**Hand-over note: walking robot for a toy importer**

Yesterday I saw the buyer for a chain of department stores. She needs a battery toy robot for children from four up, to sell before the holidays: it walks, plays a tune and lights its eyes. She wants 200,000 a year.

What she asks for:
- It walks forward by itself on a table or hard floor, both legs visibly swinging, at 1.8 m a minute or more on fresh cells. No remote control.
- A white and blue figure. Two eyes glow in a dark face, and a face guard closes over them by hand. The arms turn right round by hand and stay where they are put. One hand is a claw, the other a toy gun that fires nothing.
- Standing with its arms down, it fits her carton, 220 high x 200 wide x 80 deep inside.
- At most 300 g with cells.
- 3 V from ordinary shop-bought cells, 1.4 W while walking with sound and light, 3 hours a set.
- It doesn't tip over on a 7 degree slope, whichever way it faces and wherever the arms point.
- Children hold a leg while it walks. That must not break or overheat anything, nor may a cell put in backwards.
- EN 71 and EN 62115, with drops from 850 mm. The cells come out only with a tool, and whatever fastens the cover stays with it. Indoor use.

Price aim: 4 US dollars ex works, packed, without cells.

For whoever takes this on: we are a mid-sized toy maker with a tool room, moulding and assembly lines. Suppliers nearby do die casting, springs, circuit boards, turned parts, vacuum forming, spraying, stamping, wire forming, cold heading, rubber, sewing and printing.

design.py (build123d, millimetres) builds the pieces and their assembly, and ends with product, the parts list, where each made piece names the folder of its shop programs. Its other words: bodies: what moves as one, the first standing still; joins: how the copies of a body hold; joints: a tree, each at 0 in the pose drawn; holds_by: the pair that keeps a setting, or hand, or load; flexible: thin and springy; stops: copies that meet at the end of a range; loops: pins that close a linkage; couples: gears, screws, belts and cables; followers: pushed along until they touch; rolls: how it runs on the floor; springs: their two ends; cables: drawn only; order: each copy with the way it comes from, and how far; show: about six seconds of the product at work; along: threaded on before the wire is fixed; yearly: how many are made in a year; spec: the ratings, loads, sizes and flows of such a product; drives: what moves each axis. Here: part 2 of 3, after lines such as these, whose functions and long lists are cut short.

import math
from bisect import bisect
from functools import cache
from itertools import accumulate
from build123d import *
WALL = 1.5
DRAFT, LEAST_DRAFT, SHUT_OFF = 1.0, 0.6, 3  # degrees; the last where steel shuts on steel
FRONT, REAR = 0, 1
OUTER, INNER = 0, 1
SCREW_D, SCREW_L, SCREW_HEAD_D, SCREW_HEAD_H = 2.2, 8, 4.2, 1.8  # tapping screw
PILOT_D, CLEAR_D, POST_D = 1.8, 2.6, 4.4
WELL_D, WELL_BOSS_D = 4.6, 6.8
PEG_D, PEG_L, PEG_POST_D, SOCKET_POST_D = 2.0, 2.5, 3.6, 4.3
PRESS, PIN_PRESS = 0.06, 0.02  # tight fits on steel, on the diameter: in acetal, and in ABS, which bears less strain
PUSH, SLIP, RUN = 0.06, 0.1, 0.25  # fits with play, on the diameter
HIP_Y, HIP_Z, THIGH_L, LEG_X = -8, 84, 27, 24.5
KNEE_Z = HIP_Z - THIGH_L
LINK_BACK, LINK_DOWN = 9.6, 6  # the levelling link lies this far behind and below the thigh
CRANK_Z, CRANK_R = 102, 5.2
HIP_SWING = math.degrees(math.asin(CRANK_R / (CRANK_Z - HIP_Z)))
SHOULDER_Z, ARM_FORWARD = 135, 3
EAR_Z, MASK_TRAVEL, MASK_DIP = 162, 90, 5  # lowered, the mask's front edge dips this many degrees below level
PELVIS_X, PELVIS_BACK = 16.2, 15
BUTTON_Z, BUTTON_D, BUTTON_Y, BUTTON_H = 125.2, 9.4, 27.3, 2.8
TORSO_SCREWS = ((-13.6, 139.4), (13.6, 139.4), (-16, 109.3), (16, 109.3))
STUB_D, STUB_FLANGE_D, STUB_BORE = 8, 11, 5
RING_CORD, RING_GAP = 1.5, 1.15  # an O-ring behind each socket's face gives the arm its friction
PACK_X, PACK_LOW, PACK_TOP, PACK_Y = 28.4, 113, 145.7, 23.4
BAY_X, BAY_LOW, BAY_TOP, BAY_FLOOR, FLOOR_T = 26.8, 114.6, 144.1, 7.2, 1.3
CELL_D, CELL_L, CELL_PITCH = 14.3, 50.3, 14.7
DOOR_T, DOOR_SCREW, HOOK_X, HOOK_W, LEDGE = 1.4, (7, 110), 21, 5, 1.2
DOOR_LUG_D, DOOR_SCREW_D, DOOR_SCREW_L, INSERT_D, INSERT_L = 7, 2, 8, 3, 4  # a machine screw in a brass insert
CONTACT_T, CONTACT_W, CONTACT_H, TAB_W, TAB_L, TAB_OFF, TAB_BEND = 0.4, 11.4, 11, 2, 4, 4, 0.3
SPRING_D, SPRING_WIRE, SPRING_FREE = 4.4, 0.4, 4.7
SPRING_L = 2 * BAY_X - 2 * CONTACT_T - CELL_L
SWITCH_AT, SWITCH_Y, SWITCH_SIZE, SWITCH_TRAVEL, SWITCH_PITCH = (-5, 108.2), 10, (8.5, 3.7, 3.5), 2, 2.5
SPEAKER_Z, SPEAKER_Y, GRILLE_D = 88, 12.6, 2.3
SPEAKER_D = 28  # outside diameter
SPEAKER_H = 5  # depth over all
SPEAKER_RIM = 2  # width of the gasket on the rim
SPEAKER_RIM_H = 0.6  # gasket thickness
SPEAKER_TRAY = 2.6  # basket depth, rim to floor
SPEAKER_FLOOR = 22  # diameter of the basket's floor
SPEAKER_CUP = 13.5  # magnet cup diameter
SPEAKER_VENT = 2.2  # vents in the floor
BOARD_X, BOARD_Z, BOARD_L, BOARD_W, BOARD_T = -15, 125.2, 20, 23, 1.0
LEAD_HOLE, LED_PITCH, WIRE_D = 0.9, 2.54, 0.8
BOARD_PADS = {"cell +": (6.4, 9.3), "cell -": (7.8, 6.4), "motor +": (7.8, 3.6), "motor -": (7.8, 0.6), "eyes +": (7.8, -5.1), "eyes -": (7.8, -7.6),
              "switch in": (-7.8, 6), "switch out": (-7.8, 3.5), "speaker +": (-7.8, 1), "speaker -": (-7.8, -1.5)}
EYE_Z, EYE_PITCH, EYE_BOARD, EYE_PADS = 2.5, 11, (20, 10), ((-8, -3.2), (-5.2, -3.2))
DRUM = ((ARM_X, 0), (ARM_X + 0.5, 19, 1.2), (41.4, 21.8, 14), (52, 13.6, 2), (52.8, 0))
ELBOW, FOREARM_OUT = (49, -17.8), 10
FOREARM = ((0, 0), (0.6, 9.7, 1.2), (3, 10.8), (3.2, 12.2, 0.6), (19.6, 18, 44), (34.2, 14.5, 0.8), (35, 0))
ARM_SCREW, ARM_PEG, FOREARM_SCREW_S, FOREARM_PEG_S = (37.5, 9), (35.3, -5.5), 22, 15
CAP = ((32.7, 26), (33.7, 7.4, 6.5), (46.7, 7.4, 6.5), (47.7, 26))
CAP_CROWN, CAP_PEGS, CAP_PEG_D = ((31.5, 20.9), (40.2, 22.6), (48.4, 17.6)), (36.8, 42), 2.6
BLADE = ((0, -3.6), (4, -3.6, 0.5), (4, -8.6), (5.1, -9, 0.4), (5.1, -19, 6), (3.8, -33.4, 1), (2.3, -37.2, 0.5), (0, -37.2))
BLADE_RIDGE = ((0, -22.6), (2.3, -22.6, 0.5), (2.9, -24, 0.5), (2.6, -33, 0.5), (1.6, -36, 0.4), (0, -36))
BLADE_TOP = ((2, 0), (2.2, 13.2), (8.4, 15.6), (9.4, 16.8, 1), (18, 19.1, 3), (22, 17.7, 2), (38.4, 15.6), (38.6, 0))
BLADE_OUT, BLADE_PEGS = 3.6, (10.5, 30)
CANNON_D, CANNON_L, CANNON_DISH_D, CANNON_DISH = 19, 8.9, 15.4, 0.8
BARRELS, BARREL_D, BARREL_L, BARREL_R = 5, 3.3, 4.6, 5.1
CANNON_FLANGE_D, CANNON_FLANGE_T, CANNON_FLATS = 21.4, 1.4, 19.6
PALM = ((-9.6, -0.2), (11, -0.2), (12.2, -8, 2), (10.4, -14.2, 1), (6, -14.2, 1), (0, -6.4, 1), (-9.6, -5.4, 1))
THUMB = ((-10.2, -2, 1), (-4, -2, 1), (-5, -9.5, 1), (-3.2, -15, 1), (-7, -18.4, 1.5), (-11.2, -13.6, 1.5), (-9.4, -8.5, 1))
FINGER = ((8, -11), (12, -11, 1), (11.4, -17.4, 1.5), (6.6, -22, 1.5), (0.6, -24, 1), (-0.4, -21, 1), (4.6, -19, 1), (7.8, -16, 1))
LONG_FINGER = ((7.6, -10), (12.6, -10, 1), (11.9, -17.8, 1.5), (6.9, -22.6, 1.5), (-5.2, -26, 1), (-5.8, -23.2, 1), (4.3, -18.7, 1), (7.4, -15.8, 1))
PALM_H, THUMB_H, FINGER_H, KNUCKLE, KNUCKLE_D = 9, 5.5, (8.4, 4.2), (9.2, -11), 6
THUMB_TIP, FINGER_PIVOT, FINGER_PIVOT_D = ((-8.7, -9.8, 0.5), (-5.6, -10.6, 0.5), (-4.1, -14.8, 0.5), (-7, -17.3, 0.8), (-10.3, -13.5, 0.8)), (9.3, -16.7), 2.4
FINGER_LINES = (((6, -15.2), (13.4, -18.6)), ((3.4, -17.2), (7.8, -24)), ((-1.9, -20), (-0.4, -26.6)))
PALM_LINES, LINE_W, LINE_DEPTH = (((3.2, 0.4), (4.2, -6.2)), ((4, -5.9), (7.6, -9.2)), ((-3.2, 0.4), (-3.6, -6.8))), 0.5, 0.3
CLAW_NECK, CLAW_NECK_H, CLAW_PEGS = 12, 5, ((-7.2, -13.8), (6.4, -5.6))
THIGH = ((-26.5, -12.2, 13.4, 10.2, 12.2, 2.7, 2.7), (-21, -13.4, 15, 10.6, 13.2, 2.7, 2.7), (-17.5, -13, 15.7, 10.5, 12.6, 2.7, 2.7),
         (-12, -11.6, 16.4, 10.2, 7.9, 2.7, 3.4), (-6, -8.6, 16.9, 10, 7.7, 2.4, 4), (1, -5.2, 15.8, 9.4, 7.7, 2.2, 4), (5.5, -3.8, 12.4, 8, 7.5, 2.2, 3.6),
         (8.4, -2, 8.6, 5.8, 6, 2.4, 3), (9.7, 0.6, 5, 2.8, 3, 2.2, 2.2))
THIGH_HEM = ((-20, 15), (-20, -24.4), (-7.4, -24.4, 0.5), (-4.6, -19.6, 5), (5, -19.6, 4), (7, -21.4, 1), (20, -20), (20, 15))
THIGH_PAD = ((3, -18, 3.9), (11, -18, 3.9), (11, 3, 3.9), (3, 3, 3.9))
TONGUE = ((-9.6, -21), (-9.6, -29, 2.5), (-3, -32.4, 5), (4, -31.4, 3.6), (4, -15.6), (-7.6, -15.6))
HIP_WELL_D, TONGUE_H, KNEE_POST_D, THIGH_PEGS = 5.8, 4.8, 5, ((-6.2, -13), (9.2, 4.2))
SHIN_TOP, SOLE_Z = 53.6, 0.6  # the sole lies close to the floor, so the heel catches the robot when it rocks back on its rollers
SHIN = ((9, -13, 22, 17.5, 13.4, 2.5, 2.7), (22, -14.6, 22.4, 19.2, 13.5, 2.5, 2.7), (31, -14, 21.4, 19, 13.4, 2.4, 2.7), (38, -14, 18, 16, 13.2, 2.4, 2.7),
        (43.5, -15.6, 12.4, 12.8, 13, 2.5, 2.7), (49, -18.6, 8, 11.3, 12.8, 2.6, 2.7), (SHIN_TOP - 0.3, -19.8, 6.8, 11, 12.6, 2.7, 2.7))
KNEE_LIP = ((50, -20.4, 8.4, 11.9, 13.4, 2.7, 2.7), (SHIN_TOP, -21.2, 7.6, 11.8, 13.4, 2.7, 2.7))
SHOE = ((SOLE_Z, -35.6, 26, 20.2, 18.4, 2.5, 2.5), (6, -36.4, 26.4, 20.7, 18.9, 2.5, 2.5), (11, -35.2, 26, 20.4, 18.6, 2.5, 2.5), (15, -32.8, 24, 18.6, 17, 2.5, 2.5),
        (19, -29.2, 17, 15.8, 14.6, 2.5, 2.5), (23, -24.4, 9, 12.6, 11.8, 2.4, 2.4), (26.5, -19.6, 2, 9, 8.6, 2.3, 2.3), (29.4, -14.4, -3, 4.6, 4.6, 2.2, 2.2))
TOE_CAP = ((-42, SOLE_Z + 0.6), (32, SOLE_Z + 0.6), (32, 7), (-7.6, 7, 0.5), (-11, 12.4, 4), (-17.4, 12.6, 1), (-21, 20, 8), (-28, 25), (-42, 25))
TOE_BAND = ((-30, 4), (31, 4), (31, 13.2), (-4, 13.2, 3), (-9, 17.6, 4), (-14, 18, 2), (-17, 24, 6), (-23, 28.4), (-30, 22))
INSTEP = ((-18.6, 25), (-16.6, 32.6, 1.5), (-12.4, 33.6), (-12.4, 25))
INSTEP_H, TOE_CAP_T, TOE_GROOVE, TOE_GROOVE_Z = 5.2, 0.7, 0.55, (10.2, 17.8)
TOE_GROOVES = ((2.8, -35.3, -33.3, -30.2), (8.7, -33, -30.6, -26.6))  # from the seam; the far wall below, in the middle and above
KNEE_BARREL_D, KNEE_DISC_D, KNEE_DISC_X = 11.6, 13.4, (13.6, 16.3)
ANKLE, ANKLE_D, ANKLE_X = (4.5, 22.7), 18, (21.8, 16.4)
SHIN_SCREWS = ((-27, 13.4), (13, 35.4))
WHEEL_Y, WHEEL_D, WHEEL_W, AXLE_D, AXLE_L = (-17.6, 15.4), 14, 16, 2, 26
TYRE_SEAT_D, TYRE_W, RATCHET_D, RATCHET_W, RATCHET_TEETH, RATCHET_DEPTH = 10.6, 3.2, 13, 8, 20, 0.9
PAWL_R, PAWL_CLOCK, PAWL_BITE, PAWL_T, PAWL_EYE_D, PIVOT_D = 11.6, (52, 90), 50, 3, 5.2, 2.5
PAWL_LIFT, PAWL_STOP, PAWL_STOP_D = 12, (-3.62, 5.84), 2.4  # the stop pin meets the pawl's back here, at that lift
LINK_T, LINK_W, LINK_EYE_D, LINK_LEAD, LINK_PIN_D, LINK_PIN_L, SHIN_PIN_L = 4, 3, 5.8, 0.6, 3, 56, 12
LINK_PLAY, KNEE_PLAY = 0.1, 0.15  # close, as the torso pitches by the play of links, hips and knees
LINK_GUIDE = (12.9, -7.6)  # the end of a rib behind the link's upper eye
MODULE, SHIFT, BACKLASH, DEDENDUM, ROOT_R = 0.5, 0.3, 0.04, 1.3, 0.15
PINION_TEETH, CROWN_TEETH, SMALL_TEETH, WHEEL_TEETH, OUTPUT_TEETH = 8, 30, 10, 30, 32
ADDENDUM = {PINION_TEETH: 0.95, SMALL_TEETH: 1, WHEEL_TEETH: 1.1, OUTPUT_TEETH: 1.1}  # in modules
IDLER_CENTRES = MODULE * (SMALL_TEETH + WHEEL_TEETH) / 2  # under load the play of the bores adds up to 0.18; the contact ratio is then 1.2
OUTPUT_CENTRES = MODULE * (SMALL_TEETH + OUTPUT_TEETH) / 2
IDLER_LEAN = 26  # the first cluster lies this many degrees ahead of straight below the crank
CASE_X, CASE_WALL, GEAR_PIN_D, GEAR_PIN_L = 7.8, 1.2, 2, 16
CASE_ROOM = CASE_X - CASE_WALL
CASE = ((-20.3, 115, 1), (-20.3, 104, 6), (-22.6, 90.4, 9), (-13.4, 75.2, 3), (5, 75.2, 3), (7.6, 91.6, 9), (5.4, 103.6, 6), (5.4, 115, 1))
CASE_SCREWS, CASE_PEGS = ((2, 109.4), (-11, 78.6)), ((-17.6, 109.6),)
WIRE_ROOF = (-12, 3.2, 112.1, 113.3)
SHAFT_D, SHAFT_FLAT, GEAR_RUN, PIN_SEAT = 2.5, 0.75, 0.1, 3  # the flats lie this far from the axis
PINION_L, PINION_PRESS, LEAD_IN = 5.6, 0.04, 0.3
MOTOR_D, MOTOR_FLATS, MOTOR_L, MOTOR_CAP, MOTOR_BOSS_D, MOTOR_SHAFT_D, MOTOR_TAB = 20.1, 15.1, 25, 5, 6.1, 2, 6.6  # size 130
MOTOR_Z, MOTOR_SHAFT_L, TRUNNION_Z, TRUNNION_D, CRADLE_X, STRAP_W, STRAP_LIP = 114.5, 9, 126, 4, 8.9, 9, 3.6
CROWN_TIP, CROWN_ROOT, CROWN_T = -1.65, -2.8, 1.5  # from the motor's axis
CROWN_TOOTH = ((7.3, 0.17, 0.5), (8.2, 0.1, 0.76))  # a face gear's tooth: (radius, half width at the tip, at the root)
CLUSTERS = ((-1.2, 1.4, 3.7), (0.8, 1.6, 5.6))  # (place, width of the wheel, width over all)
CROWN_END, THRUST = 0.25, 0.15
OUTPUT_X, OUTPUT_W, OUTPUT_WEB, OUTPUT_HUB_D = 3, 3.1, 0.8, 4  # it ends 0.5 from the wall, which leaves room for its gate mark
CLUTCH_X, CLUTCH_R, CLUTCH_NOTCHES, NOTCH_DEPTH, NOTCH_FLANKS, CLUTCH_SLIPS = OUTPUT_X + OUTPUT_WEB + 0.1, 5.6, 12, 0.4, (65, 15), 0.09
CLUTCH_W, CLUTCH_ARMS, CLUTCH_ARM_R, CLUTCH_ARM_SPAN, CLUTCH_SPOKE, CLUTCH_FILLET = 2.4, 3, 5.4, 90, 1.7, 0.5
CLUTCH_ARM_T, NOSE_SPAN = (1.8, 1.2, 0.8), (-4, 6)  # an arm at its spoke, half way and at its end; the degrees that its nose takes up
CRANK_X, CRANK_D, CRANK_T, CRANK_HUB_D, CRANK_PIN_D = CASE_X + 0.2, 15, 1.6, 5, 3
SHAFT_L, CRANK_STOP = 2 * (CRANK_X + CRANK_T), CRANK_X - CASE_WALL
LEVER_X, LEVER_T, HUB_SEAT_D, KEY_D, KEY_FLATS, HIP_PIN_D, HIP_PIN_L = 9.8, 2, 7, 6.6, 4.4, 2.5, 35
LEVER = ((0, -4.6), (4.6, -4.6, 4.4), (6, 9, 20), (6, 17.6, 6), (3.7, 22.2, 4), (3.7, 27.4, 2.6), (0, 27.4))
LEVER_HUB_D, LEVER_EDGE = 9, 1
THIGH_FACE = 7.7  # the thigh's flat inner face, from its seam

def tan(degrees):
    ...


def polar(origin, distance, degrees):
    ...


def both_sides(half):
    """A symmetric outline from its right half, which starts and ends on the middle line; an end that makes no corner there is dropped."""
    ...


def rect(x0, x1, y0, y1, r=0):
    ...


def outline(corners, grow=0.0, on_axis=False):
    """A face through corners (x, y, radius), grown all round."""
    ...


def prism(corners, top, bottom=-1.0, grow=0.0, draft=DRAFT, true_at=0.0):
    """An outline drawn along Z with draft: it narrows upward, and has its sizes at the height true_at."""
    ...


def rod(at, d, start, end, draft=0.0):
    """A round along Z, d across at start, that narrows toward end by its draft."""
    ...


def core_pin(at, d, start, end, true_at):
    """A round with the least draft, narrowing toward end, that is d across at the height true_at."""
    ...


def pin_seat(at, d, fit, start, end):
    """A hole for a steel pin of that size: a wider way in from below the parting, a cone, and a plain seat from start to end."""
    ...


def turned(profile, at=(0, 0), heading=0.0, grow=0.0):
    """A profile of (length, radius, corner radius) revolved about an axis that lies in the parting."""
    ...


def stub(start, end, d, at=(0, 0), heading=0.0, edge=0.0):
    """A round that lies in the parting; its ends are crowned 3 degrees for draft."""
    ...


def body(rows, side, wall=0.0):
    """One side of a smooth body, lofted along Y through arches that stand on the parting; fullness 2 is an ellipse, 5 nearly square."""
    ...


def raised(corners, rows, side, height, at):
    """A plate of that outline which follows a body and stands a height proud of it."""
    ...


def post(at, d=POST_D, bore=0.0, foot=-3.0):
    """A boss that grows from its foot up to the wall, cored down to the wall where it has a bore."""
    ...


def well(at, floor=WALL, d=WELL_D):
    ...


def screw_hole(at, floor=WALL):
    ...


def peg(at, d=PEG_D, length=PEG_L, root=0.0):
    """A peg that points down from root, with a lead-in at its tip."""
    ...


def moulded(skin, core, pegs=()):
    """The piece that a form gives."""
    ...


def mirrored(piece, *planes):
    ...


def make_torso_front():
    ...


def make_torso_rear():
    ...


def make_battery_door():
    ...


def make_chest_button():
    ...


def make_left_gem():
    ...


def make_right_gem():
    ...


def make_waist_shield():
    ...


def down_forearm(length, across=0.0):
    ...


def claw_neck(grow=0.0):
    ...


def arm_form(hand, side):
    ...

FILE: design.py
def make_left_arm_rear():
    return mirrored(moulded(*arm_form("claw", REAR)), Plane.XY)


def make_right_arm_front():
    return mirrored(moulded(*arm_form("cannon", FRONT)), Plane.YZ)


def make_right_arm_rear():
    return mirrored(moulded(*arm_form("cannon", REAR)), Plane.XY, Plane.YZ)


@cache
def cap_form():
    """The cap's top is toward +Z."""
    upright = Rot(90, 0, 0)
    with BuildPart() as skin:
        with BuildSketch(Plane.XZ.rotated((180, 0, 0))):
            with BuildLine():
                ThreePointArc(*CAP_CROWN)
                Polyline(CAP_CROWN[2], (CAP_CROWN[2][0], 0), (CAP_CROWN[0][0], 0), CAP_CROWN[0])
            make_face()
        revolve(axis=Axis.X)
    with BuildPart() as core:
        add(Solid.make_box(26, 60, 26, Plane((27, -30, -1))))
        add(upright * prism(CAP, 32, -32, draft=0), mode=Mode.SUBTRACT)
        add(turned(DRUM, grow=0.08))
        add([peg((x, 0), CAP_PEG_D, 4, 20.4) for x in CAP_PEGS], mode=Mode.SUBTRACT)
    return skin.part, core.part, []


def make_shoulder_cap():
    return moulded(*cap_form())


@cache
def blade_form():
    with BuildPart() as skin:
        add(Pos(-BLADE_OUT, 0) * prism(both_sides(BLADE), 24, 5, true_at=15) & turned(BLADE_TOP, heading=-90))
        add(Pos(-BLADE_OUT, 0) * prism(both_sides(BLADE_RIDGE), 24, 9, true_at=17) & turned(BLADE_TOP, heading=-90, grow=0.9))
    with BuildPart() as core:
        add(turned((*FOREARM[:-2], (41, 12.9), (41.5, 0)), heading=-90, grow=0.08))
        add([peg((-BLADE_OUT, -s), length=3.4, root=14.8) for s in BLADE_PEGS], mode=Mode.SUBTRACT)
    return skin.part, core.part, []


def make_forearm_blade():
    return moulded(*blade_form())


@cache
def cannon_form():
    """It points to +Z, from the back of its flange."""
    muzzles, face = [polar((0, 0), BARREL_R, 90 + 360 * k / BARRELS) for k in range(BARRELS)], CANNON_L - CANNON_DISH
    with BuildPart() as skin:
        add(rod((0, 0), CANNON_FLANGE_D, 0, CANNON_FLANGE_T, DRAFT) & prism(rect(-12, 12, -CANNON_FLATS / 2, CANNON_FLATS / 2), 3))
        add(rod((0, 0), CANNON_D, CANNON_FLANGE_T, CANNON_L, LEAST_DRAFT))
        fillet(skin.edges().sort_by(Axis.Z)[-1], 0.7)
        add(rod((0, 0), CANNON_DISH_D, CANNON_L, face, 10), mode=Mode.SUBTRACT)
        add([rod(at, BARREL_D, face, CANNON_L + BARREL_L, 2) for at in muzzles])
        chamfer(skin.edges().group_by(Axis.Z)[-1], 0.3)
        add([rod(at, 1.2, CANNON_L + BARREL_L, CANNON_L + 1.6, DRAFT) for at in muzzles], mode=Mode.SUBTRACT)
    return skin.part, rod((0, 0), CANNON_D - 2 * WALL - 0.2, -1, face - WALL, DRAFT), []


def make_cannon():
    return moulded(*cannon_form())


def panel_line(start, end, floor):
    """A groove from one point to another, cut down to that floor."""
    way = Vector(end) - Vector(start)
    return Plane(start, x_dir=way, z_dir=(0, 0, 1)).location * prism(rect(0, way.length, -LINE_W / 2, LINE_W / 2), 12, floor, draft=-DRAFT, true_at=floor)


@cache
def claw_form(side):
    with BuildPart() as skin:
        for corners, high in ((PALM, PALM_H), (THUMB, THUMB_H), (FINGER, FINGER_H[0]), (LONG_FINGER, FINGER_H[1])):
            with BuildPart() as digit:
                add(prism(corners, high, -high / 10, draft=1.5))
                chamfer(digit.faces().sort_by(Axis.Z)[-1].edges(), 0.5)
                if corners is PALM:
                    add([panel_line(*line, high - LINE_DEPTH) for line in PALM_LINES], mode=Mode.SUBTRACT)
                elif corners is not THUMB:  # the joints' lines run right round
                    bone = prism(corners, high - LINE_DEPTH, -3, -LINE_DEPTH, 1.5)
                    add([panel_line(*line, -2) - bone for line in FINGER_LINES[:2 if corners is FINGER else 3]], mode=Mode.SUBTRACT)
        add(prism(THUMB_TIP, THUMB_H + 0.6, THUMB_H - 1, draft=5, true_at=THUMB_H))
        add([rod(KNUCKLE, KNUCKLE_D + 0.4, -0.7, PALM_H + 0.7, 2), rod(FINGER_PIVOT, FINGER_PIVOT_D, FINGER_H[0] - 1, FINGER_H[0] + 0.4, 2)])
        add(claw_neck())
        add(prism(rect(-CLAW_NECK / 2 - 1.4, CLAW_NECK / 2 + 1.4, WALL + 0.55, WALL + 2.1), CLAW_NECK_H + 1.4, -1.5))
    with BuildPart() as core:
        add(prism(PALM, PALM_H - WALL, -2, -WALL - 0.1, 1.5))
        add(prism(rect(-CLAW_NECK / 2 + WALL, CLAW_NECK / 2 - WALL, -3, 5), CLAW_NECK_H - WALL, -3, draft=SHUT_OFF))
        add(prism(rect(-8.4, -6, -11, -2.6, 0.6), THUMB_H - WALL, -2.5))
        add(post(CLAW_PEGS[1], SOCKET_POST_D), mode=Mode.SUBTRACT)
        if side == FRONT:
            add([rod(at, PEG_D + SLIP, -2, THUMB_H - WALL) for at in CLAW_PEGS])
    return skin.part, core.part, [peg(at) for at in CLAW_PEGS] if side == REAR else []


def make_claw_front():
    return moulded(*claw_form(FRONT))


def make_claw_rear():
    return mirrored(moulded(*claw_form(REAR)), Plane.XY)


# ======== legs

def hub_key(start, end, grow=0.0):
    """The flatted end of the leg lever's hub, which narrows from start to end"""
    way, half = math.copysign(1, end - start), (KEY_FLATS + grow) / 2
    flats = prism(rect(-half, half, -5, 5), 20, -20, draft=way * LEAST_DRAFT, true_at=start)
    return rod((0, 0), KEY_D + grow, start, end, LEAST_DRAFT) & flats


@cache
def thigh_form(side):
    knee, slant = (0, -THIGH_L), -math.degrees(math.atan2(LINK_DOWN, LINK_BACK))
    reach = math.hypot(LINK_BACK, LINK_DOWN)
    pin_way = Edge.make_circle(reach, start_angle=slant - HIP_SWING - 1, end_angle=slant + HIP_SWING + 1)
    knee_bore = KNEE_POST_D + KNEE_PLAY - (0 if side == OUTER else 4 * TONGUE_H * tan(LEAST_DRAFT))  # the knee post narrows inward
    with BuildPart() as skin:
        add(body(THIGH, side))
        if side == OUTER:
            add(raised(THIGH_PAD, THIGH, side, 1.6, 10))
        add(prism(THIGH_HEM, 16), mode=Mode.INTERSECT)
        add(prism(TONGUE, TONGUE_H, -1.5))
        add(well((0, 0), d=HIP_WELL_D) if side == OUTER else hub_key(THIGH_FACE + 0.5, -2, SLIP), mode=Mode.SUBTRACT)
    with BuildPart() as core:
        add(body(THIGH, side, WALL))
        add(prism(THIGH_HEM, 16, grow=-WALL), mode=Mode.INTERSECT)
        add(prism(TONGUE, TONGUE_H - WALL, -2, -1.2))
        add(post(knee, KNEE_POST_D + RUN + 2.4), mode=Mode.SUBTRACT)
        add(core_pin(knee, knee_bore, -2, TONGUE_H + 0.4, TONGUE_H))
        add(prism(rect(4.8, 13.2, -24, -16), LINK_T / 2 + 0.6, -2.5, draft=SHUT_OFF))  # the link's way out
        if side == OUTER:
            add([post((0, 0), HIP_WELL_D + 2.2), *(post(at, PEG_POST_D) for at in THIGH_PEGS)], mode=Mode.SUBTRACT)
            add(screw_hole((0, 0)))
            with BuildSketch(Plane.XY.offset(LINK_PIN_L / 2 + 0.3 - LEG_X)):  # a rib that keeps the link's pin in
                SlotArc(pin_way, 1.3)
            extrude(amount=7, taper=-DRAFT, mode=Mode.SUBTRACT)
            # with the knee straight, two ribs hold the link's eye in line with its pin while the leg is pushed on
            add(Rot(0, 0, slant) * prism(rect(3.4, reach - LINK_EYE_D / 2 - 0.3, -0.5, 0.5, 0.3), 14, -3, draft=-LEAST_DRAFT), mode=Mode.SUBTRACT)
            add(Pos(*LINK_GUIDE) * prism(rect(0, 5, -0.5, 0.5, 0.3), 14, -3, draft=-LEAST_DRAFT), mode=Mode.SUBTRACT)
        else:
            add([post((0, 0), KEY_D + 3), *(post(at, SOCKET_POST_D, PEG_D + RUN) for at in THIGH_PEGS)], mode=Mode.SUBTRACT)
            with BuildSketch(Plane.XY.offset(3)):  # the link's pin passes here
                SlotArc(pin_way, LINK_PIN_D + 1)
            extrude(amount=THIGH_FACE - 2)
    return skin.part, core.part, [peg(at) for at in THIGH_PEGS] if side == OUTER else []


def make_left_thigh_outer():
    return moulded(*thigh_form(OUTER))


def make_left_thigh_inner():
    return mirrored(moulded(*thigh_form(INNER)), Plane.XY)


def make_right_thigh_outer():
    return mirrored(moulded(*thigh_form(OUTER)), Plane.XY)


def make_right_thigh_inner():
    return moulded(*thigh_form(INNER))


AXLES = [(y, WHEEL_D / 2) for y in WHEEL_Y]
PAWL_PIVOTS = [polar(axle, PAWL_R, clock) for axle, clock in zip(AXLES, PAWL_CLOCK)]
PAWL_STOPS = [tuple((Pos(*at) * Rot(0, 0, clock - PAWL_LIFT) * Pos(*PAWL_STOP)).position)[:2] for at, clock in zip(PAWL_PIVOTS, PAWL_CLOCK)]
KNEE, LINK_FOOT = (HIP_Y, KNEE_Z), (HIP_Y + LINK_BACK, KNEE_Z - LINK_DOWN)
CLEVIS = TONGUE_H + 0.25  # half the gap in the knee
KNEE_TIP = CLEVIS + 1.6  # the knee post ends in a socket of the inner half


def disc(at, d, face, foot, dish):
    """A round boss with a bevelled rim and a sunk middle."""
    with BuildPart() as boss:
        add(rod(at, d - 0.4, face, foot, -DRAFT))
        chamfer(boss.edges().sort_by(Axis.Z)[-1], 1)
        add(rod(at, dish, face + 1, face - 0.5, 10), mode=Mode.SUBTRACT)
    return boss.part


def toe_groove(side, start, *far):
    """A shallow slot in the toe cap."""
    low, high = TOE_GROOVE_Z
    corners = ((-42, low), (far[0], low), (far[1], (low + high) / 2, 16), (far[2], high), (-42, high))
    slot = prism(corners, 16, start, draft=-DRAFT, true_at=start + 3)  # its far wall stands along the pull
    return slot - body(SHOE, side, TOE_GROOVE - TOE_CAP_T)


@cache
def shin_form(side):
    knee_floor = KNEE_TIP + WALL
    with BuildPart() as skin:
        add(body(SHOE, side))
        add(body(SHOE, side, -TOE_CAP_T / 2) & prism(TOE_BAND, 26, true_at=10))
        add(body(SHOE, side, -TOE_CAP_T) & prism(TOE_CAP, 26, -1.2, draft=LEAST_DRAFT))
        add([toe_groove(side, *span) for span in TOE_GROOVES], mode=Mode.SUBTRACT)
        add(body(SHIN, side))
        add(body(KNEE_LIP, side))
        add(prism(INSTEP, INSTEP_H, -0.8, draft=4))
        add([disc(KNEE, KNEE_DISC_D, KNEE_DISC_X[side], -1, 7.6), disc(ANKLE, ANKLE_D, ANKLE_X[side], 8, 11)])
        if side == INNER:
            add([well(KNEE, knee_floor), *(well(at) for at in SHIN_SCREWS)], mode=Mode.SUBTRACT)
    pins = [core_pin(at, PIVOT_D, 4, -PAWL_T / 2 - 2.2, 0) for at in PAWL_PIVOTS]
    pins = [pin.chamfer(0.3, None, pin.edges().sort_by(Axis.Z)[:1]) for pin in pins]
    knee_post = core_pin(KNEE, KNEE_POST_D, 20, -KNEE_TIP, CLEVIS) - rod(KNEE, PILOT_D, -KNEE_TIP, 7, LEAST_DRAFT)
    with BuildPart() as core:
        add(body(SHOE, side, WALL - 0.3))
        add(body(SHIN, side, WALL))
        add(rod(ANKLE, ANKLE_D - 2 * WALL - 0.4, ANKLE_X[side] - 0.5 - WALL, 6, -DRAFT))
        barrel = KNEE_DISC_X[side] - 3  # the core forms the barrel under the knee disc
        add(prism(rect(HIP_Y - 8.2, HIP_Y + 8.2, SHIN_TOP + 0.05, KNEE_Z + 8.4), barrel, -2.6, draft=SHUT_OFF) - rod(KNEE, KNEE_BARREL_D, barrel + 1, -3, LEAST_DRAFT))
        add(rod(KNEE, KNEE_BARREL_D - 2.9, KNEE_DISC_X[side] - 0.5 - WALL, -2, -DRAFT) if side == OUTER else screw_hole(KNEE, knee_floor))
        add(prism(rect(HIP_Y - 11.2, HIP_Y + 13.6, KNEE_Z - 7, KNEE_Z + 9, 1.5), CLEVIS, -2.2, draft=SHUT_OFF) & prism(((HIP_Y - 10.6, 48), (HIP_Y + 13.3, 48), (HIP_Y + 14, 70), (HIP_Y - 13, 70)), 8, -2.4, draft=SHUT_OFF))
        add([prism(rect(y - 6.6, y + 6.6, -1, 5), WHEEL_W / 2 + 0.6, -2.4, draft=SHUT_OFF) for y in WHEEL_Y])
        add([post(at, AXLE_D + 3, foot=WHEEL_W / 2 + 0.3) for at in AXLES], mode=Mode.SUBTRACT)
        add([core_pin(at, AXLE_D + SLIP, 4, AXLE_L / 2 + 0.8, AXLE_L / 2) for at in AXLES])
        add([post(at, PIVOT_D + 2.2, PIVOT_D + SLIP if side == INNER else 0, PAWL_T / 2 + 0.2) for at in PAWL_PIVOTS], mode=Mode.SUBTRACT)
        add(post(LINK_FOOT, LINK_PIN_D + 2.8, foot=LINK_T / 2 + 0.2), mode=Mode.SUBTRACT)
        add(pin_seat(LINK_FOOT, LINK_PIN_D, -PIN_PRESS if side == OUTER else PUSH, SHIN_PIN_L / 2 - PIN_SEAT, SHIN_PIN_L / 2 + (0 if side == OUTER else 0.3)))
        if side == OUTER:
            add([post(at, bore=PILOT_D) for at in SHIN_SCREWS], mode=Mode.SUBTRACT)
            add([knee_post, *pins, *(core_pin(at, PAWL_STOP_D, 30, -3, PAWL_T / 2) for at in PAWL_STOPS)], mode=Mode.SUBTRACT)
        else:
            add([post(at, WELL_BOSS_D) for at in SHIN_SCREWS], mode=Mode.SUBTRACT)
            add([screw_hole(at) for at in SHIN_SCREWS])
            add(rod(KNEE, KNEE_POST_D - 0.1, KNEE_TIP, -2, -2))
    pegs = [pin.split(Plane.XY, Keep.BOTTOM) for pin in (knee_post, *pins)]
    return skin.part, core.part, pegs if side == OUTER else []


def make_left_shin_outer():
    return moulded(*shin_form(OUTER))


def make_left_shin_inner():
    return mirrored(moulded(*shin_form(INNER)), Plane.XY)


def make_right_shin_outer():
    return mirrored(moulded(*shin_form(OUTER)), Plane.XY)


def make_right_shin_inner():
    return moulded(*shin_form(INNER))


def make_levelling_link():
    eyes = (0, 0), (0, -THIGH_L)
    with BuildPart() as link:
        with BuildSketch(Plane.XY.offset(-LINK_T / 2)):
            with Locations(*eyes):
                Circle(LINK_EYE_D / 2)
            with Locations((0, -THIGH_L / 2)):
                Rectangle(LINK_W, THIGH_L)
            fillet(vertices().filter_by(lambda v: abs(abs(v.X) - LINK_W / 2) < 0.01), 1.5)
        extrude(amount=LINK_T)
        with Locations(*eyes):
            Hole((LINK_PIN_D + LINK_PLAY) / 2)
        chamfer([edge for face in link.faces().filter_by(Axis.Z) for eye in face.inner_wires() for edge in eye.edges()], LINK_LEAD)
    return link.part


def make_roller():
    step, root = 360 / RATCHET_TEETH, RATCHET_D / 2 - RATCHET_DEPTH
    with BuildPart() as roller:
        with BuildSketch():
            Polygon(*(polar((0, 0), r, PAWL_BITE + k * step + a) for k in range(RATCHET_TEETH) for r, a in ((root, 0), (RATCHET_D / 2, 0), (RATCHET_D / 2, 3))), align=None)
        extrude(amount=RATCHET_W / 2, both=True)
        Cylinder(TYRE_SEAT_D / 2, WHEEL_W)
        chamfer(roller.edges().group_by(Axis.Z)[0] + roller.edges().group_by(Axis.Z)[-1], 0.3)
        for way in (1, -1):
            add(rod((0, 0), TYRE_SEAT_D - 2.2, way * WHEEL_W / 2, way * 0.8, DRAFT) - rod((0, 0), AXLE_D + 2.2, way * (WHEEL_W / 2 + 1), 0, -DRAFT), mode=Mode.SUBTRACT)
        Hole((AXLE_D + RUN) / 2)
    return roller.part

def make_tyre():
    with BuildPart() as tyre:
        Cylinder(WHEEL_D / 2, TYRE_W)
        fillet(tyre.edges().filter_by(GeomType.CIRCLE), 0.6)
        Hole(0.97 * TYRE_SEAT_D / 2)
    return tyre.part


def make_pawl():
    """About its pivot; the roller's axle lies at -X."""
    axle = (-PAWL_R, 0)
    tip = RATCHET_D / 2 - RATCHET_DEPTH + 0.07
    with BuildPart() as pawl:
        with BuildSketch(Plane.XY.offset(-PAWL_T / 2)):
            Circle(PAWL_EYE_D / 2)
            Polygon(polar(axle, tip, PAWL_BITE - 0.5), polar(axle, RATCHET_D / 2 + 0.45, PAWL_BITE - 17), (-2, -0.6), (0.8, 2), polar(axle, 8.2, PAWL_BITE - 8),
                    polar(axle, 7.4, PAWL_BITE - 0.5), align=None)
        extrude(amount=PAWL_T)
        Hole((PIVOT_D + RUN) / 2)
    return pawl.part


# ======== gear case and gears

CRANK = (HIP_Y, CRANK_Z)
FIRST_IDLER = polar(CRANK, IDLER_CENTRES, -90 - IDLER_LEAN)
SECOND_IDLER = polar(CRANK, OUTPUT_CENTRES, -90 - IDLER_LEAN + math.degrees(math.acos(OUTPUT_CENTRES / 2 / IDLER_CENTRES)))
IDLERS = (FIRST_IDLER, SECOND_IDLER)
HIP, LINK_HEAD = (HIP_Y, HIP_Z), (HIP_Y + LINK_BACK, HIP_Z - LINK_DOWN)
CLUTCH_GATE = polar((0, 0), CLUTCH_ARM_R - 1.5, -CLUTCH_ARM_SPAN)
LEFT, RIGHT = 0, 1


@cache
def spur(teeth, shift):
    """The outline of an involute wheel of 20 degrees, with a tooth on +X."""
    pitch = MODULE * teeth / 2
    base, root, tip = pitch * math.cos(math.radians(20)), pitch + MODULE * (shift - DEDENDUM), pitch + MODULE * (shift + ADDENDUM[teeth])
    thickness = MODULE * (math.pi / 2 + 2 * shift * tan(20)) - BACKLASH

    def involute(r):
        return math.tan(math.acos(base / r)) - math.acos(base / r)

    def flank(tooth, way, r, aside=0.0):
        return polar((0, 0), r, 360 * tooth / teeth + way * math.degrees(thickness / (2 * pitch) + involute(pitch) - involute(max(r, base)) + aside / r))

    with BuildSketch() as wheel:
        with BuildLine():
            for k in range(teeth):
                for way in (-1, 1):
                    RadiusArc(flank(k, way, root, ROOT_R), flank(k, way, root + ROOT_R), -way * ROOT_R)
                    Line(flank(k, way, root + ROOT_R), flank(k, way, base))
                    ThreePointArc(*(flank(k, way, r) for r in (base, (base + tip) / 2, tip)))
                Line(flank(k, -1, tip), flank(k, 1, tip))
                Line(flank(k, 1, root, ROOT_R), flank(k + 1, -1, root, ROOT_R))
        make_face()
    return wheel.sketch


def meshed(centre, turn, teeth, other, other_teeth):
    """How far the other wheel is turned so that it meshes with the first."""
    way = math.degrees(math.atan2(other[1] - centre[1], other[0] - centre[0]))
    return way + 180 + 180 / other_teeth - (turn - way) * teeth / other_teeth


def make_motor_pinion():
    """Pressed on until it is flush with the shaft's end."""
    with BuildPart() as pinion:
        extrude(spur(PINION_TEETH, SHIFT), PINION_L, dir=(0, 0, 1))
        Hole((MOTOR_SHAFT_D - PINION_PRESS) / 2)
        chamfer(pinion.faces().sort_by(Axis.Z)[0].inner_wires()[0].edges(), 0.2)
    return pinion.part


def make_crown_gear():
    """The motor's axis crosses z = 0."""
    with BuildPart() as crown:
        add(rod((0, 0), 2 * CROWN_TOOTH[1][0] + 0.2, CROWN_ROOT, CROWN_ROOT - CROWN_T))
        add(rod((0, 0), CRANK_HUB_D + 2, CROWN_ROOT, 0.05 - CASE_ROOM, DRAFT))  # thrusts on the case's wall
        for radius, tip, root in CROWN_TOOTH:
            with BuildSketch(Plane.YZ.offset(radius)):
                Polygon((root, CROWN_ROOT), (tip, CROWN_TIP), (-tip, CROWN_TIP), (-root, CROWN_ROOT), align=None)
        tooth = loft(ruled=True, mode=Mode.PRIVATE)
        with PolarLocations(0, CROWN_TEETH):
            add(tooth)
        extrude(Pos(0, 0, CROWN_ROOT) * spur(SMALL_TEETH, SHIFT), CROWN_END - CROWN_ROOT, dir=(0, 0, 1))
        Hole((SHAFT_D + GEAR_RUN) / 2)
    return crown.part


def cluster_gear(wheel_width, width):
    with BuildPart() as cluster:
        extrude(spur(WHEEL_TEETH, -SHIFT), wheel_width, dir=(0, 0, 1))
        extrude(spur(SMALL_TEETH, SHIFT), width, dir=(0, 0, 1))
        Hole((GEAR_PIN_D + GEAR_RUN) / 2)
    return cluster.part


def make_first_cluster_gear():
    return cluster_gear(*CLUSTERS[0][1:])


def make_second_cluster_gear():
    return cluster_gear(*CLUSTERS[1][1:])


def notch(turn, out=0.0):
    """The corners of a notch of the clutch, from its steep driving flank to its shallow one."""
    steep, shallow = (math.degrees(NOTCH_DEPTH / tan(flank) / (CLUTCH_R + NOTCH_DEPTH / 2)) for flank in NOTCH_FLANKS)
    return [polar((0, 0), CLUTCH_R + depth + out, turn + at) for depth, at in ((0, -steep), (NOTCH_DEPTH, 0), (NOTCH_DEPTH, 3), (0, 3 + shallow))]


def clutch_cup():
    with BuildPart() as cup:
        with BuildSketch(Plane.XY.offset(OUTPUT_X + OUTPUT_WEB)):
            Polygon(*(corner for k in range(CLUTCH_NOTCHES) for corner in notch(360 * k / CLUTCH_NOTCHES)), align=None)
        extrude(amount=OUTPUT_W)
    return cup.part


def make_output_gear():
    """It idles on the output shaft, and drives it through the clutch hub."""
    with BuildPart() as wheel:
        extrude(Pos(0, 0, OUTPUT_X) * spur(OUTPUT_TEETH, -SHIFT), OUTPUT_W, dir=(0, 0, 1))
        add(rod((0, 0), OUTPUT_HUB_D, CROWN_END + 0.2, OUTPUT_X + OUTPUT_WEB))
        add(clutch_cup(), mode=Mode.SUBTRACT)
        Hole((SHAFT_D + GEAR_RUN) / 2)
    return wheel.part


def flatted_bore(mouth, end):
    """A press fit on a flat of the output shaft, with a lead-in at its mouth."""
    with BuildPart() as bore:
        with BuildSketch(Plane.XY.offset(mouth)):
            Circle((SHAFT_D - PRESS) / 2)
            split(bisect_by=Plane.YZ.offset(SHAFT_FLAT), keep=Keep.BOTTOM)
        extrude(amount=end - mouth)
        add(rod((0, 0), SHAFT_D - PRESS + 2 * LEAD_IN, mouth, mouth + 1.5 * LEAD_IN, 45) & Solid.make_box(4, 4, 1, Plane((SHAFT_FLAT - 4, -2, mouth))))
    return bore.part


def make_clutch_hub():
    """The noses rest lightly in their notches, so the arms are bent only while the clutch slips, and don't creep; they taper, so they bend evenly."""
    with BuildPart() as hub:
        with BuildSketch(Plane.XY.offset(CLUTCH_X)):
            Circle(CRANK_HUB_D / 2)
            for turn in range(0, 360, 360 // CLUTCH_ARMS):
                root, middle, heel, end = (turn + at for at in (-CLUTCH_ARM_SPAN, -CLUTCH_ARM_SPAN / 2, *NOSE_SPAN))
                *nose, land = (Vector(corner) for corner in notch(turn, 0.03))
                with BuildLine():
                    outer = ThreePointArc([polar((0, 0), CLUTCH_ARM_R, at) for at in (root, middle, heel)])
                    inner = ThreePointArc([polar((0, 0), CLUTCH_ARM_R - t, at) for t, at in zip(CLUTCH_ARM_T, (root, middle, end))])
                    Polyline(outer @ 1, *nose, land * 0.2 + nose[-1] * 0.8, inner @ 1)
                    Line(inner @ 0, outer @ 0)
                make_face()
                SlotCenterPoint(*(polar((0, 0), r, root) for r in (CRANK_HUB_D / 2, CLUTCH_ARM_R - CLUTCH_SPOKE / 2)), CLUTCH_SPOKE)
            fillet([corner for corner in vertices() if Vector(corner).length < CLUTCH_ARM_R - CLUTCH_ARM_T[1]], CLUTCH_FILLET)
        extrude(amount=CLUTCH_W)
        add(rod(CLUTCH_GATE, 2, CLUTCH_X - 0.1, CLUTCH_X + LEAD_IN, 10), mode=Mode.SUBTRACT)  # keeps the gate mark off the gear
        add(rod((0, 0), CRANK_HUB_D - 0.4, CLUTCH_X + 1, CRANK_STOP))  # the left crank stops on this
        add(flatted_bore(CLUTCH_X, CRANK_STOP), mode=Mode.SUBTRACT)
    return hub.part


def make_output_shaft():
    """Both flats face the same way, which sets the cranks half a turn apart; the clutch hub and the right crank stop on their ends."""
    with BuildPart() as shaft:
        Cylinder(SHAFT_D / 2, SHAFT_L)
        chamfer(shaft.edges().filter_by(GeomType.CIRCLE), LEAD_IN)
        for start in (CLUTCH_X, -CRANK_STOP - SHAFT_L):
            with Locations((SHAFT_FLAT, 0, start)):
                Box(SHAFT_D, SHAFT_D, SHAFT_L, align=(Align.MIN, Align.CENTER, Align.MIN), mode=Mode.SUBTRACT)
    return shaft.part


def make_crank():
    with BuildPart() as crank:
        add(rod((0, 0), CRANK_D, 0, CRANK_T, DRAFT))
        add(rod((0, 0), CRANK_HUB_D, 0, CRANK_STOP - CRANK_X))
        add(rod((0, CRANK_R), CRANK_PIN_D, CRANK_T, CRANK_T + LEVER_T + 0.5))
        chamfer(crank.edges().group_by(Axis.Z)[-1] + crank.edges().group_by(Axis.Z)[0], 0.3)
        add(flatted_bore(CRANK_STOP - CRANK_X, CRANK_T), mode=Mode.SUBTRACT)
    return crank.part


def lever_socket():
    """The bore that rides on the end of the hip pin."""
    depth = HIP_PIN_L / 2 + 0.6 - LEVER_X
    return core_pin((0, 0), HIP_PIN_D + SLIP, -1, depth, depth)


def make_leg_lever():
    reach, shoulder, tip = CRANK_Z - HIP_Z, LEG_X - THIGH_FACE - LEVER_X, LEG_X - LEVER_X
    with BuildPart() as lever:
        extrude(outline(both_sides(LEVER)), LEVER_T, dir=(0, 0, 1))
        chamfer(lever.edges().group_by(Axis.Z)[-1], LEVER_EDGE)  # clears the waist at full swing
        with BuildSketch():
            SlotCenterPoint((0, reach), (0, reach + CRANK_R + 0.3), CRANK_PIN_D + 0.2)
        extrude(amount=LEVER_T, mode=Mode.SUBTRACT)
        add(rod((0, 0), LEVER_HUB_D, 0.5, PELVIS_X - WALL - 0.3 - LEVER_X, DRAFT))
        add(rod((0, 0), HUB_SEAT_D, 1, shoulder, LEAST_DRAFT))
        add(hub_key(shoulder, tip))
        chamfer(lever.edges().group_by(Axis.Z)[-1], 0.4)
        add([lever_socket(), rod((0, 0), PILOT_D, tip, shoulder, LEAST_DRAFT)], mode=Mode.SUBTRACT)
    return lever.part


def motor_seat(d, flat, low, high):
    return stub(low, high, d, (HIP_Y, 0), 90) & Solid.make_box(40, 60, 11, Plane((-30, 100, flat - 11)))


@cache
def case_form(side):
    top = MOTOR_Z + MOTOR_L + 0.1
    gear_fit, fit = (-PIN_PRESS, -PIN_PRESS) if side == RIGHT else (PUSH, SLIP)  # the steel pins are pressed into the right half; the gear pins locate the left one
    with BuildPart() as skin:
        add(prism(CASE, CASE_X))
        add(motor_seat(MOTOR_D + 2 * CASE_WALL + 0.2, CRADLE_X, MOTOR_Z - CASE_WALL - 0.4, top - MOTOR_CAP))
        # the seat is for a size 130 motor with a flush or a stepped cap; a strap runs up its flat and hooks over its end
        add(prism(rect(HIP_Y - STRAP_W / 2, HIP_Y + STRAP_W / 2, top - MOTOR_CAP - 2, top + CASE_WALL, 0.5), CRADLE_X, true_at=CRADLE_X))
        add(rod((0, TRUNNION_Z), TRUNNION_D, CRADLE_X + 2.2, 3, -0.5))
        add(rod(HIP, HIP_PIN_D + 2.6, LEVER_X - 0.2, CASE_X - 0.5, -DRAFT))
        add([rod(at, GEAR_PIN_D + 2.2, GEAR_PIN_L / 2 + 1.2, CASE_X - 0.5, -DRAFT) for at in IDLERS])
        if side == LEFT:
            add([well(at) for at in CASE_SCREWS], mode=Mode.SUBTRACT)
        else:  # a roof keeps the wires off the lever, and a fin backs the switch
            add(prism(rect(*WIRE_ROOF), LEVER_X + LEVER_T + 0.4, CASE_X - 0.5, true_at=LEVER_X))
            add(prism(rect(4.6, SWITCH_Y - 0.2, SWITCH_AT[1] - 2.2, SWITCH_AT[1] - 0.9), CASE_X - 0.6))
    with BuildPart() as core:
        add(prism(CASE, CASE_ROOM, -2, -CASE_WALL) & prism(rect(-30, 30, 60, MOTOR_Z - CASE_WALL - 0.2), 9, -3))
        add(motor_seat(MOTOR_D + 0.1, MOTOR_FLATS / 2 + 0.05, MOTOR_Z, top - 0.2))
        add(prism(rect(HIP_Y - STRAP_W / 2 - 1, HIP_Y + STRAP_W / 2 + 1, top - 1, top + CASE_WALL + 1), STRAP_LIP, -2, draft=SHUT_OFF))
        add(stub(MOTOR_Z - 3, MOTOR_Z + 1, MOTOR_BOSS_D + SLIP, (HIP_Y, 0), 90))
        # thrust bosses for the clusters; the first is cut back to clear the wheels on the output shaft
        ends = [THRUST + (x + width if side == LEFT else -x) for x, _, width in CLUSTERS]
        add(post(FIRST_IDLER, 5.4, foot=ends[0]) - rod(CRANK, 18.6, -3, 9), mode=Mode.SUBTRACT)
        boss = rod(SECOND_IDLER, 3.8, ends[1], 8, -LEAST_DRAFT)
        if side == RIGHT:
            add(boss, mode=Mode.SUBTRACT)
            back = CROWN_T - CROWN_ROOT + 0.1  # a pad backs the crown gear behind the motor's pinion
            add(prism(rect(HIP_Y - 1.5, HIP_Y + 1.5, CRANK_Z + 6.6, CRANK_Z + 7.8, 0.4), 8, back, draft=-DRAFT, true_at=back), mode=Mode.SUBTRACT)
        add(post(LINK_HEAD, LINK_PIN_D + 2.4), mode=Mode.SUBTRACT)
        add([pin_seat(HIP, HIP_PIN_D, fit, CASE_ROOM + 0.4, LEVER_X), pin_seat(LINK_HEAD, LINK_PIN_D, fit, CASE_X - PIN_SEAT, CASE_X + 0.4)])
        gear_seats = [pin_seat(at, GEAR_PIN_D, gear_fit, GEAR_PIN_L / 2 - PIN_SEAT, GEAR_PIN_L / 2 + 0.15) for at in IDLERS]
        add(gear_seats)
        add(rod(CRANK, CRANK_HUB_D + GEAR_RUN, 3, CASE_X + 0.4))
        if side == RIGHT:
            add([*(post(at) for at in CASE_SCREWS), *(post(at, SOCKET_POST_D, PEG_D + RUN) for at in CASE_PEGS)], mode=Mode.SUBTRACT)
            add([core_pin(at, PILOT_D, -3, CASE_X + 0.4, 0) for at in CASE_SCREWS])
        else:
            add([*(post(at, WELL_BOSS_D) for at in CASE_SCREWS), *(post(at, PEG_POST_D) for at in CASE_PEGS)], mode=Mode.SUBTRACT)
            add([screw_hole(at) for at in CASE_SCREWS])
    pegs = [peg(at) for at in CASE_PEGS] if side == LEFT else [boss.split(Plane.XY, Keep.BOTTOM) - gear_seats[1]]
    return skin.part, core.part, pegs


def make_gear_case_left():
    return moulded(*case_form(LEFT))


def make_gear_case_right():
    return mirrored(moulded(*case_form(RIGHT)), Plane.XY)


# ======== contacts and boards

def contact_outline(cells):
    """The flat of a contact plate for one or two cells, standing on y = 0, with a tab for each that goes through the bay's floor."""
    tabs = [(x + TAB_OFF + dx, y, r) for x in (0, CELL_PITCH)[:cells]
            for dx, y, r in ((-TAB_W / 2, 0, 0.25), (-TAB_W / 2, -TAB_L, 0.6), (TAB_W / 2, -TAB_L, 0.6), (TAB_W / 2, 0, 0.25))]
    far = CONTACT_W / 2 + (cells - 1) * CELL_PITCH
    return [(-CONTACT_W / 2, 0, 0.4), *tabs, (far, 0, 0.25), (far, CONTACT_H, 1), (-CONTACT_W / 2, CONTACT_H, 1)]


def contact_blank(cells):
    with BuildPart() as plate:
        extrude(outline(contact_outline(cells)), CONTACT_T, dir=(0, 0, 1))
    return plate.part


def contact(cells, way):
    """The plate as fitted: its tabs are bent over behind the bay's floor, toward +Z (1) or -Z (-1)."""
    start, allowance = TAB_BEND - FLOOR_T - 0.05, math.pi / 2 * (TAB_BEND + CONTACT_T / 2)
    axis = Axis((0, start, CONTACT_T / 2 + way * (TAB_BEND + CONTACT_T / 2)), (-way, 0, 0))
    tips = contact_blank(cells).split(Plane.XZ.offset(allowance - start), Keep.TOP)
    with BuildPart() as plate:
        add(contact_blank(cells))
        split(bisect_by=Plane.XZ.offset(-start), keep=Keep.BOTTOM)
        revolve(plate.faces().group_by(Axis.Y)[0], axis, 90)
        add([(Pos(0, allowance) * tip).rotate(axis, 90) for tip in (tips if isinstance(tips, list) else tips.solids())])
    return plate.part


def make_terminal_plate():
    return contact(1, -1)


def make_bridge_plate():
    return contact(2, 1)


def make_contact_spring():
    with BuildPart() as spring:
        add(rod((0, 0), SPRING_D, 0, SPRING_L))  # the room that the coil takes as fitted
        Hole(SPRING_D / 2 - SPRING_WIRE)
    return spring.part


def bare_board(length, width, holes):
    with BuildPart() as board:
        with BuildSketch():
            Rectangle(length, width)
            for x, y, d in holes:
                with Locations((x, y)):
                    Circle(d / 2, mode=Mode.SUBTRACT)
        extrude(amount=BOARD_T)
    return board.part


def make_sound_board():
    return bare_board(BOARD_L, BOARD_W, [(x, y, LEAD_HOLE) for x, y in BOARD_PADS.values()])


def make_eye_board():
    leds = [(x + dx, 0, LEAD_HOLE) for x in (-EYE_PITCH / 2, EYE_PITCH / 2) for dx in (-LED_PITCH / 2, LED_PITCH / 2)]
    return bare_board(*EYE_BOARD, [(0, 0, CLEAR_D), *leds, *((x, y, LEAD_HOLE) for x, y in EYE_PADS)])


# ======== bought parts

def make_motor():
    with BuildPart() as motor:
        for top, length, less in ((0, MOTOR_L - MOTOR_CAP, 0), (MOTOR_CAP - MOTOR_L, MOTOR_CAP, 1)):  # can, end cap
            with BuildSketch(Plane.XY.offset(top)):
                Circle((MOTOR_D - less) / 2)
                Rectangle(MOTOR_D + 1, MOTOR_FLATS - less, mode=Mode.INTERSECT)
            extrude(amount=-length)
        fillet(motor.faces().sort_by(Axis.Z)[-1].edges(), 0.9)
        add(rod((0, 0), MOTOR_BOSS_D, 0, 1.6))
        add(rod((0, 0), MOTOR_BOSS_D, -MOTOR_L, -MOTOR_L - 1.5))
        Cylinder(MOTOR_SHAFT_D / 2 + 0.02, 5.2, mode=Mode.SUBTRACT)
        with Locations((-MOTOR_TAB, 0, -MOTOR_L - 1.5), (MOTOR_TAB, 0, -MOTOR_L - 1.5)):
            Box(0.4, 2, 3)
    return motor.part


def make_motor_shaft():
    with BuildPart() as shaft:
        add(rod((0, 0), MOTOR_SHAFT_D, -2.5, MOTOR_SHAFT_L))
        chamfer(shaft.edges().group_by(Axis.Z)[-1], 0.2)
    return shaft.part


def make_speaker_basket():
    a, b, g = SPEAKER_D / 2 - SPEAKER_RIM - 0.8, SPEAKER_FLOOR / 2, -SPEAKER_RIM_H
    with BuildPart() as basket:
        with BuildSketch(Plane.XZ):  # 0.5 mm sheet, pressed to a tray with a flat rim
            with BuildLine():
                Polyline((0, -SPEAKER_TRAY), (b, -SPEAKER_TRAY), (a, g), (SPEAKER_D / 2, g), (SPEAKER_D / 2, g - 0.5), (a + 0.5, g - 0.5), (b + 0.4, -SPEAKER_TRAY - 0.5), (0, -SPEAKER_TRAY - 0.5), close=True)
            make_face()
        revolve(axis=Axis.Z)
        with PolarLocations((SPEAKER_CUP + SPEAKER_FLOOR) / 4, 6):
            Cylinder(SPEAKER_VENT / 2, 100, mode=Mode.SUBTRACT)
        with Locations((0, 0, -SPEAKER_H)):
            Cylinder(SPEAKER_CUP / 2, SPEAKER_H - SPEAKER_TRAY, align=(Align.CENTER, Align.CENTER, Align.MIN))  # the magnet in its cup
        fillet(basket.edges().group_by(Axis.Z)[0], 0.5)
    return basket.part


def make_speaker_cone():
    a, g, c = SPEAKER_D / 2 - SPEAKER_RIM, -SPEAKER_RIM_H, SPEAKER_CUP * 0.36
    roll, low = 0.07 * SPEAKER_D, -SPEAKER_TRAY + 0.6
    with BuildPart() as cone:
        with BuildSketch(Plane.XZ):  # rim, roll, cone and dome: one curve drawn twice, 0.25 mm apart
            with BuildLine():
                for up in (0, 0.25):
                    Line((a - 0.02, g + up), (a - 0.8, g + up))
                    ThreePointArc((a - 0.8, g + up), (a - 0.8 - roll / 2, g + up + 0.1 * roll), (a - 0.8 - roll, g + up))
                    Line((a - 0.8 - roll, g + up), (c, low + up))
                    ThreePointArc((c, low + up), (c / 2, low + up + 0.19 * c), (0, low + up + 0.25 * c))
                Line((a - 0.02, g), (a - 0.02, g + 0.25))
                Line((0, low + 0.25 * c), (0, low + 0.25 * c + 0.25))
            make_face()
        revolve(axis=Axis.Z)
    return cone.part


def make_speaker_gasket():
    with BuildPart() as gasket:
        Cylinder(SPEAKER_D / 2, SPEAKER_RIM_H, align=(Align.CENTER, Align.CENTER, Align.MAX))
        Cylinder(SPEAKER_D / 2 - SPEAKER_RIM, SPEAKER_RIM_H, align=(Align.CENTER, Align.CENTER, Align.MAX), mode=Mode.SUBTRACT)
    return gasket.part


def make_speaker_terminals():
    wide = (SPEAKER_FLOOR - SPEAKER_CUP) / 2 - 0.6
    with BuildPart() as terminals:
        with Locations((0, -(SPEAKER_FLOOR + SPEAKER_CUP) / 4, -SPEAKER_TRAY - 0.5)):
            Box(SPEAKER_CUP * 0.38, wide, 0.6, align=(Align.CENTER, Align.CENTER, Align.MAX))
        with Locations((-SPEAKER_CUP * 0.1, -(SPEAKER_FLOOR + SPEAKER_CUP) / 4, -SPEAKER_TRAY - 1.1), (SPEAKER_CUP * 0.1, -(SPEAKER_FLOOR + SPEAKER_CUP) / 4, -SPEAKER_TRAY - 1.1)):
            Cylinder(min(wide, SPEAKER_CUP * 0.2) * 0.4, 0.2, align=(Align.CENTER, Align.CENTER, Align.MAX))  # solder
    return terminals.part


def make_switch_body():
    with BuildPart() as switch:
        with Locations((0, 0, SWITCH_SIZE[2] / 2)):
            Box(*SWITCH_SIZE)
        with Locations((0, 0, SWITCH_SIZE[2])):
            Box(2.2 + SWITCH_TRAVEL, 1.7, 2, mode=Mode.SUBTRACT)
        with Locations((0, 0, -1.6)):
            with GridLocations(SWITCH_PITCH, 1, 3, 1):
                Box(0.6, 0.4, 3.2)
    return switch.part


def make_switch_lever():
    with BuildPart() as lever:
        with Locations((-SWITCH_TRAVEL / 2, 0, SWITCH_SIZE[2] - 0.95)):
            Box(2, 1.5, 4.95, align=(Align.CENTER, Align.CENTER, Align.MIN))
    return lever.part


def make_cell():
    with BuildPart() as cell:
        add(rod((0, 0), CELL_D, 0, CELL_L - 1.2))
        chamfer(cell.edges().filter_by(GeomType.CIRCLE), 0.4)
        add(rod((0, 0), 5.1, CELL_L - 1.2, CELL_L))
    return cell.part


def make_led():
    with BuildPart() as led:
        add(rod((0, 0), 3, 0, 5.2))
        fillet(led.edges().sort_by(Axis.Z)[-1], 1.4)
        add(rod((0, 0), 3.8, 0, 1))
        with Locations((-LED_PITCH / 2, 0, -2), (LED_PITCH / 2, 0, -2)):
            Box(0.5, 0.5, 4)
    return led.part


def make_friction_ring():
    with BuildPart() as ring:
        Torus((STUB_D + RING_CORD) / 2, RING_CORD / 2)
    return ring.part


def make_screw():
    with BuildPart() as screw:
        with BuildSketch(Plane.XZ):
            Polygon((0, -SCREW_L), (0.2, -SCREW_L), (SCREW_D / 2, 1.8 - SCREW_L), (SCREW_D / 2, 0), (SCREW_HEAD_D / 2, 0), (SCREW_HEAD_D / 2, 1),
                    (1.4, SCREW_HEAD_H), (0, SCREW_HEAD_H), align=None)
        revolve(axis=Axis.Z)
        with Locations((0, 0, SCREW_HEAD_H)):
            Box(2.2, 0.5, 1.8, mode=Mode.SUBTRACT)
            Box(0.5, 2.2, 1.8, mode=Mode.SUBTRACT)
    return screw.part


def make_door_screw():
    with BuildPart() as screw:
        add(rod((0, 0), DOOR_SCREW_D, 0, -DOOR_SCREW_L))
        chamfer(screw.edges().sort_by(Axis.Z)[0], 0.24)
        add(rod((0, 0), 2 * DOOR_SCREW_D, 0, 0.8 * DOOR_SCREW_D))
        fillet(screw.edges().sort_by(Axis.Z)[-1], 0.9)
        with Locations((0, 0, 0.8 * DOOR_SCREW_D)):
            Box(2, 0.5, 1.8, mode=Mode.SUBTRACT)
            Box(0.5, 2, 1.8, mode=Mode.SUBTRACT)
    return screw.part


def door_screw_ring(d, start, end):
    """The insert or the retaining washer."""
    with BuildPart() as ring:
        add(rod((0, 0), d, start, end))
        Hole(DOOR_SCREW_D / 2)
    return ring.part


def dowel(d, length):
    with BuildPart() as pin:
        add(rod((0, 0), d, 0, length))
        chamfer(pin.edges().filter_by(GeomType.CIRCLE), d / 10)
    return pin.part


# ======== where things stand

FACING, SIDEWAYS = Location(Plane.XZ), Location(Plane.YZ)  # +Z forward; +Z to the robot's left
HEAD = Pos(0, 0, EAR_Z) * FACING
ARM = Pos(0, 0, SHOULDER_Z) * Rot(-ARM_FORWARD, 0, 0) * FACING
RIGHT_FOREARM = ARM * Pos(-ELBOW[0], ELBOW[1]) * Rot(0, 0, -FOREARM_OUT)
MOTOR = Location(Plane((0, HIP_Y, MOTOR_Z), x_dir=(0, 1, 0), z_dir=(0, 0, -1)))
SWITCH = Location(Plane((SWITCH_AT[0], SWITCH_Y, SWITCH_AT[1]), x_dir=(1, 0, 0), z_dir=(0, 1, 0)))
SOUND_BOARD = Location(Plane((BOARD_X, BAY_FLOOR - FLOOR_T - BOARD_W / 2 - 0.05, BOARD_Z), x_dir=(0, 0, 1), z_dir=(-1, 0, 0)))
OVER = Rot(0, 180, 0)
SPEAKER = FACING * Pos(0, SPEAKER_Z, -SPEAKER_Y) * Rot(180, 0, 0)
SIDES = (1, -1)  # left, right
SECOND_TURN = meshed(CRANK, 0, OUTPUT_TEETH, SECOND_IDLER, SMALL_TEETH)
FIRST_TURN = meshed(SECOND_IDLER, SECOND_TURN, WHEEL_TEETH, FIRST_IDLER, SMALL_TEETH)
CROWN_TURN = meshed(FIRST_IDLER, FIRST_TURN, WHEEL_TEETH, CRANK, SMALL_TEETH)


def across(x, at=(0, 0), turn=0.0):
    """A place on an axis that runs from side to side through (y, z)."""
    return Pos(x, *at) * SIDEWAYS * Rot(0, 0, turn)


def from_behind(frame, at, depth=WALL):
    return frame * Pos(*at, -depth) * OVER


def in_bay(x, z):
    return Location(Plane((x, BAY_FLOOR, z), x_dir=(0, 0, 1), z_dir=(-1, 0, 0)))


ARM_SCREWS = [from_behind(ARM, (s * x, y)) for s in SIDES for x, y in (ARM_SCREW, down_forearm(FOREARM_SCREW_S))]
SHIN_SCREW_PLACES = [across(s * (LEG_X - depth), at) * (OVER if s > 0 else Location())
                     for s in SIDES for at, depth in ((KNEE, KNEE_TIP + WALL), *((at, WALL) for at in SHIN_SCREWS))]

if __name__ == "__main__":
    screw, cap, crank, lever, link = make_screw(), make_shoulder_cap(), make_crank(), make_leg_lever(), make_levelling_link()
    roller, tyre, pawl, cell, led = make_roller(), make_tyre(), make_pawl(), make_cell(), make_led()
    terminal, spring, axle, gear_pin = make_terminal_plate(), make_contact_spring(), dowel(AXLE_D, AXLE_L), dowel(GEAR_PIN_D, GEAR_PIN_L)
    assembly = Compound(children=[
        FACING * make_torso_front(),  # Torso front-1
        FACING * make_torso_rear(),  # Torso rear-1
        FACING * Pos(0, 0, DOOR_T - PACK_Y) * make_battery_door(),  # Battery door-1
        FACING * Pos(0, BUTTON_Z, BUTTON_Y) * make_chest_button(),  # Chest button-1
        FACING * make_left_gem(),  # Left gem-1
        FACING * make_right_gem(),  # Right gem-1
        FACING * make_waist_shield(),  # Waist shield-1
        *[from_behind(FACING, at) * screw for at in TORSO_SCREWS],  # Torso screw
        from_behind(FACING, DOOR_SCREW, PACK_Y) * make_door_screw(),  # Door screw-1
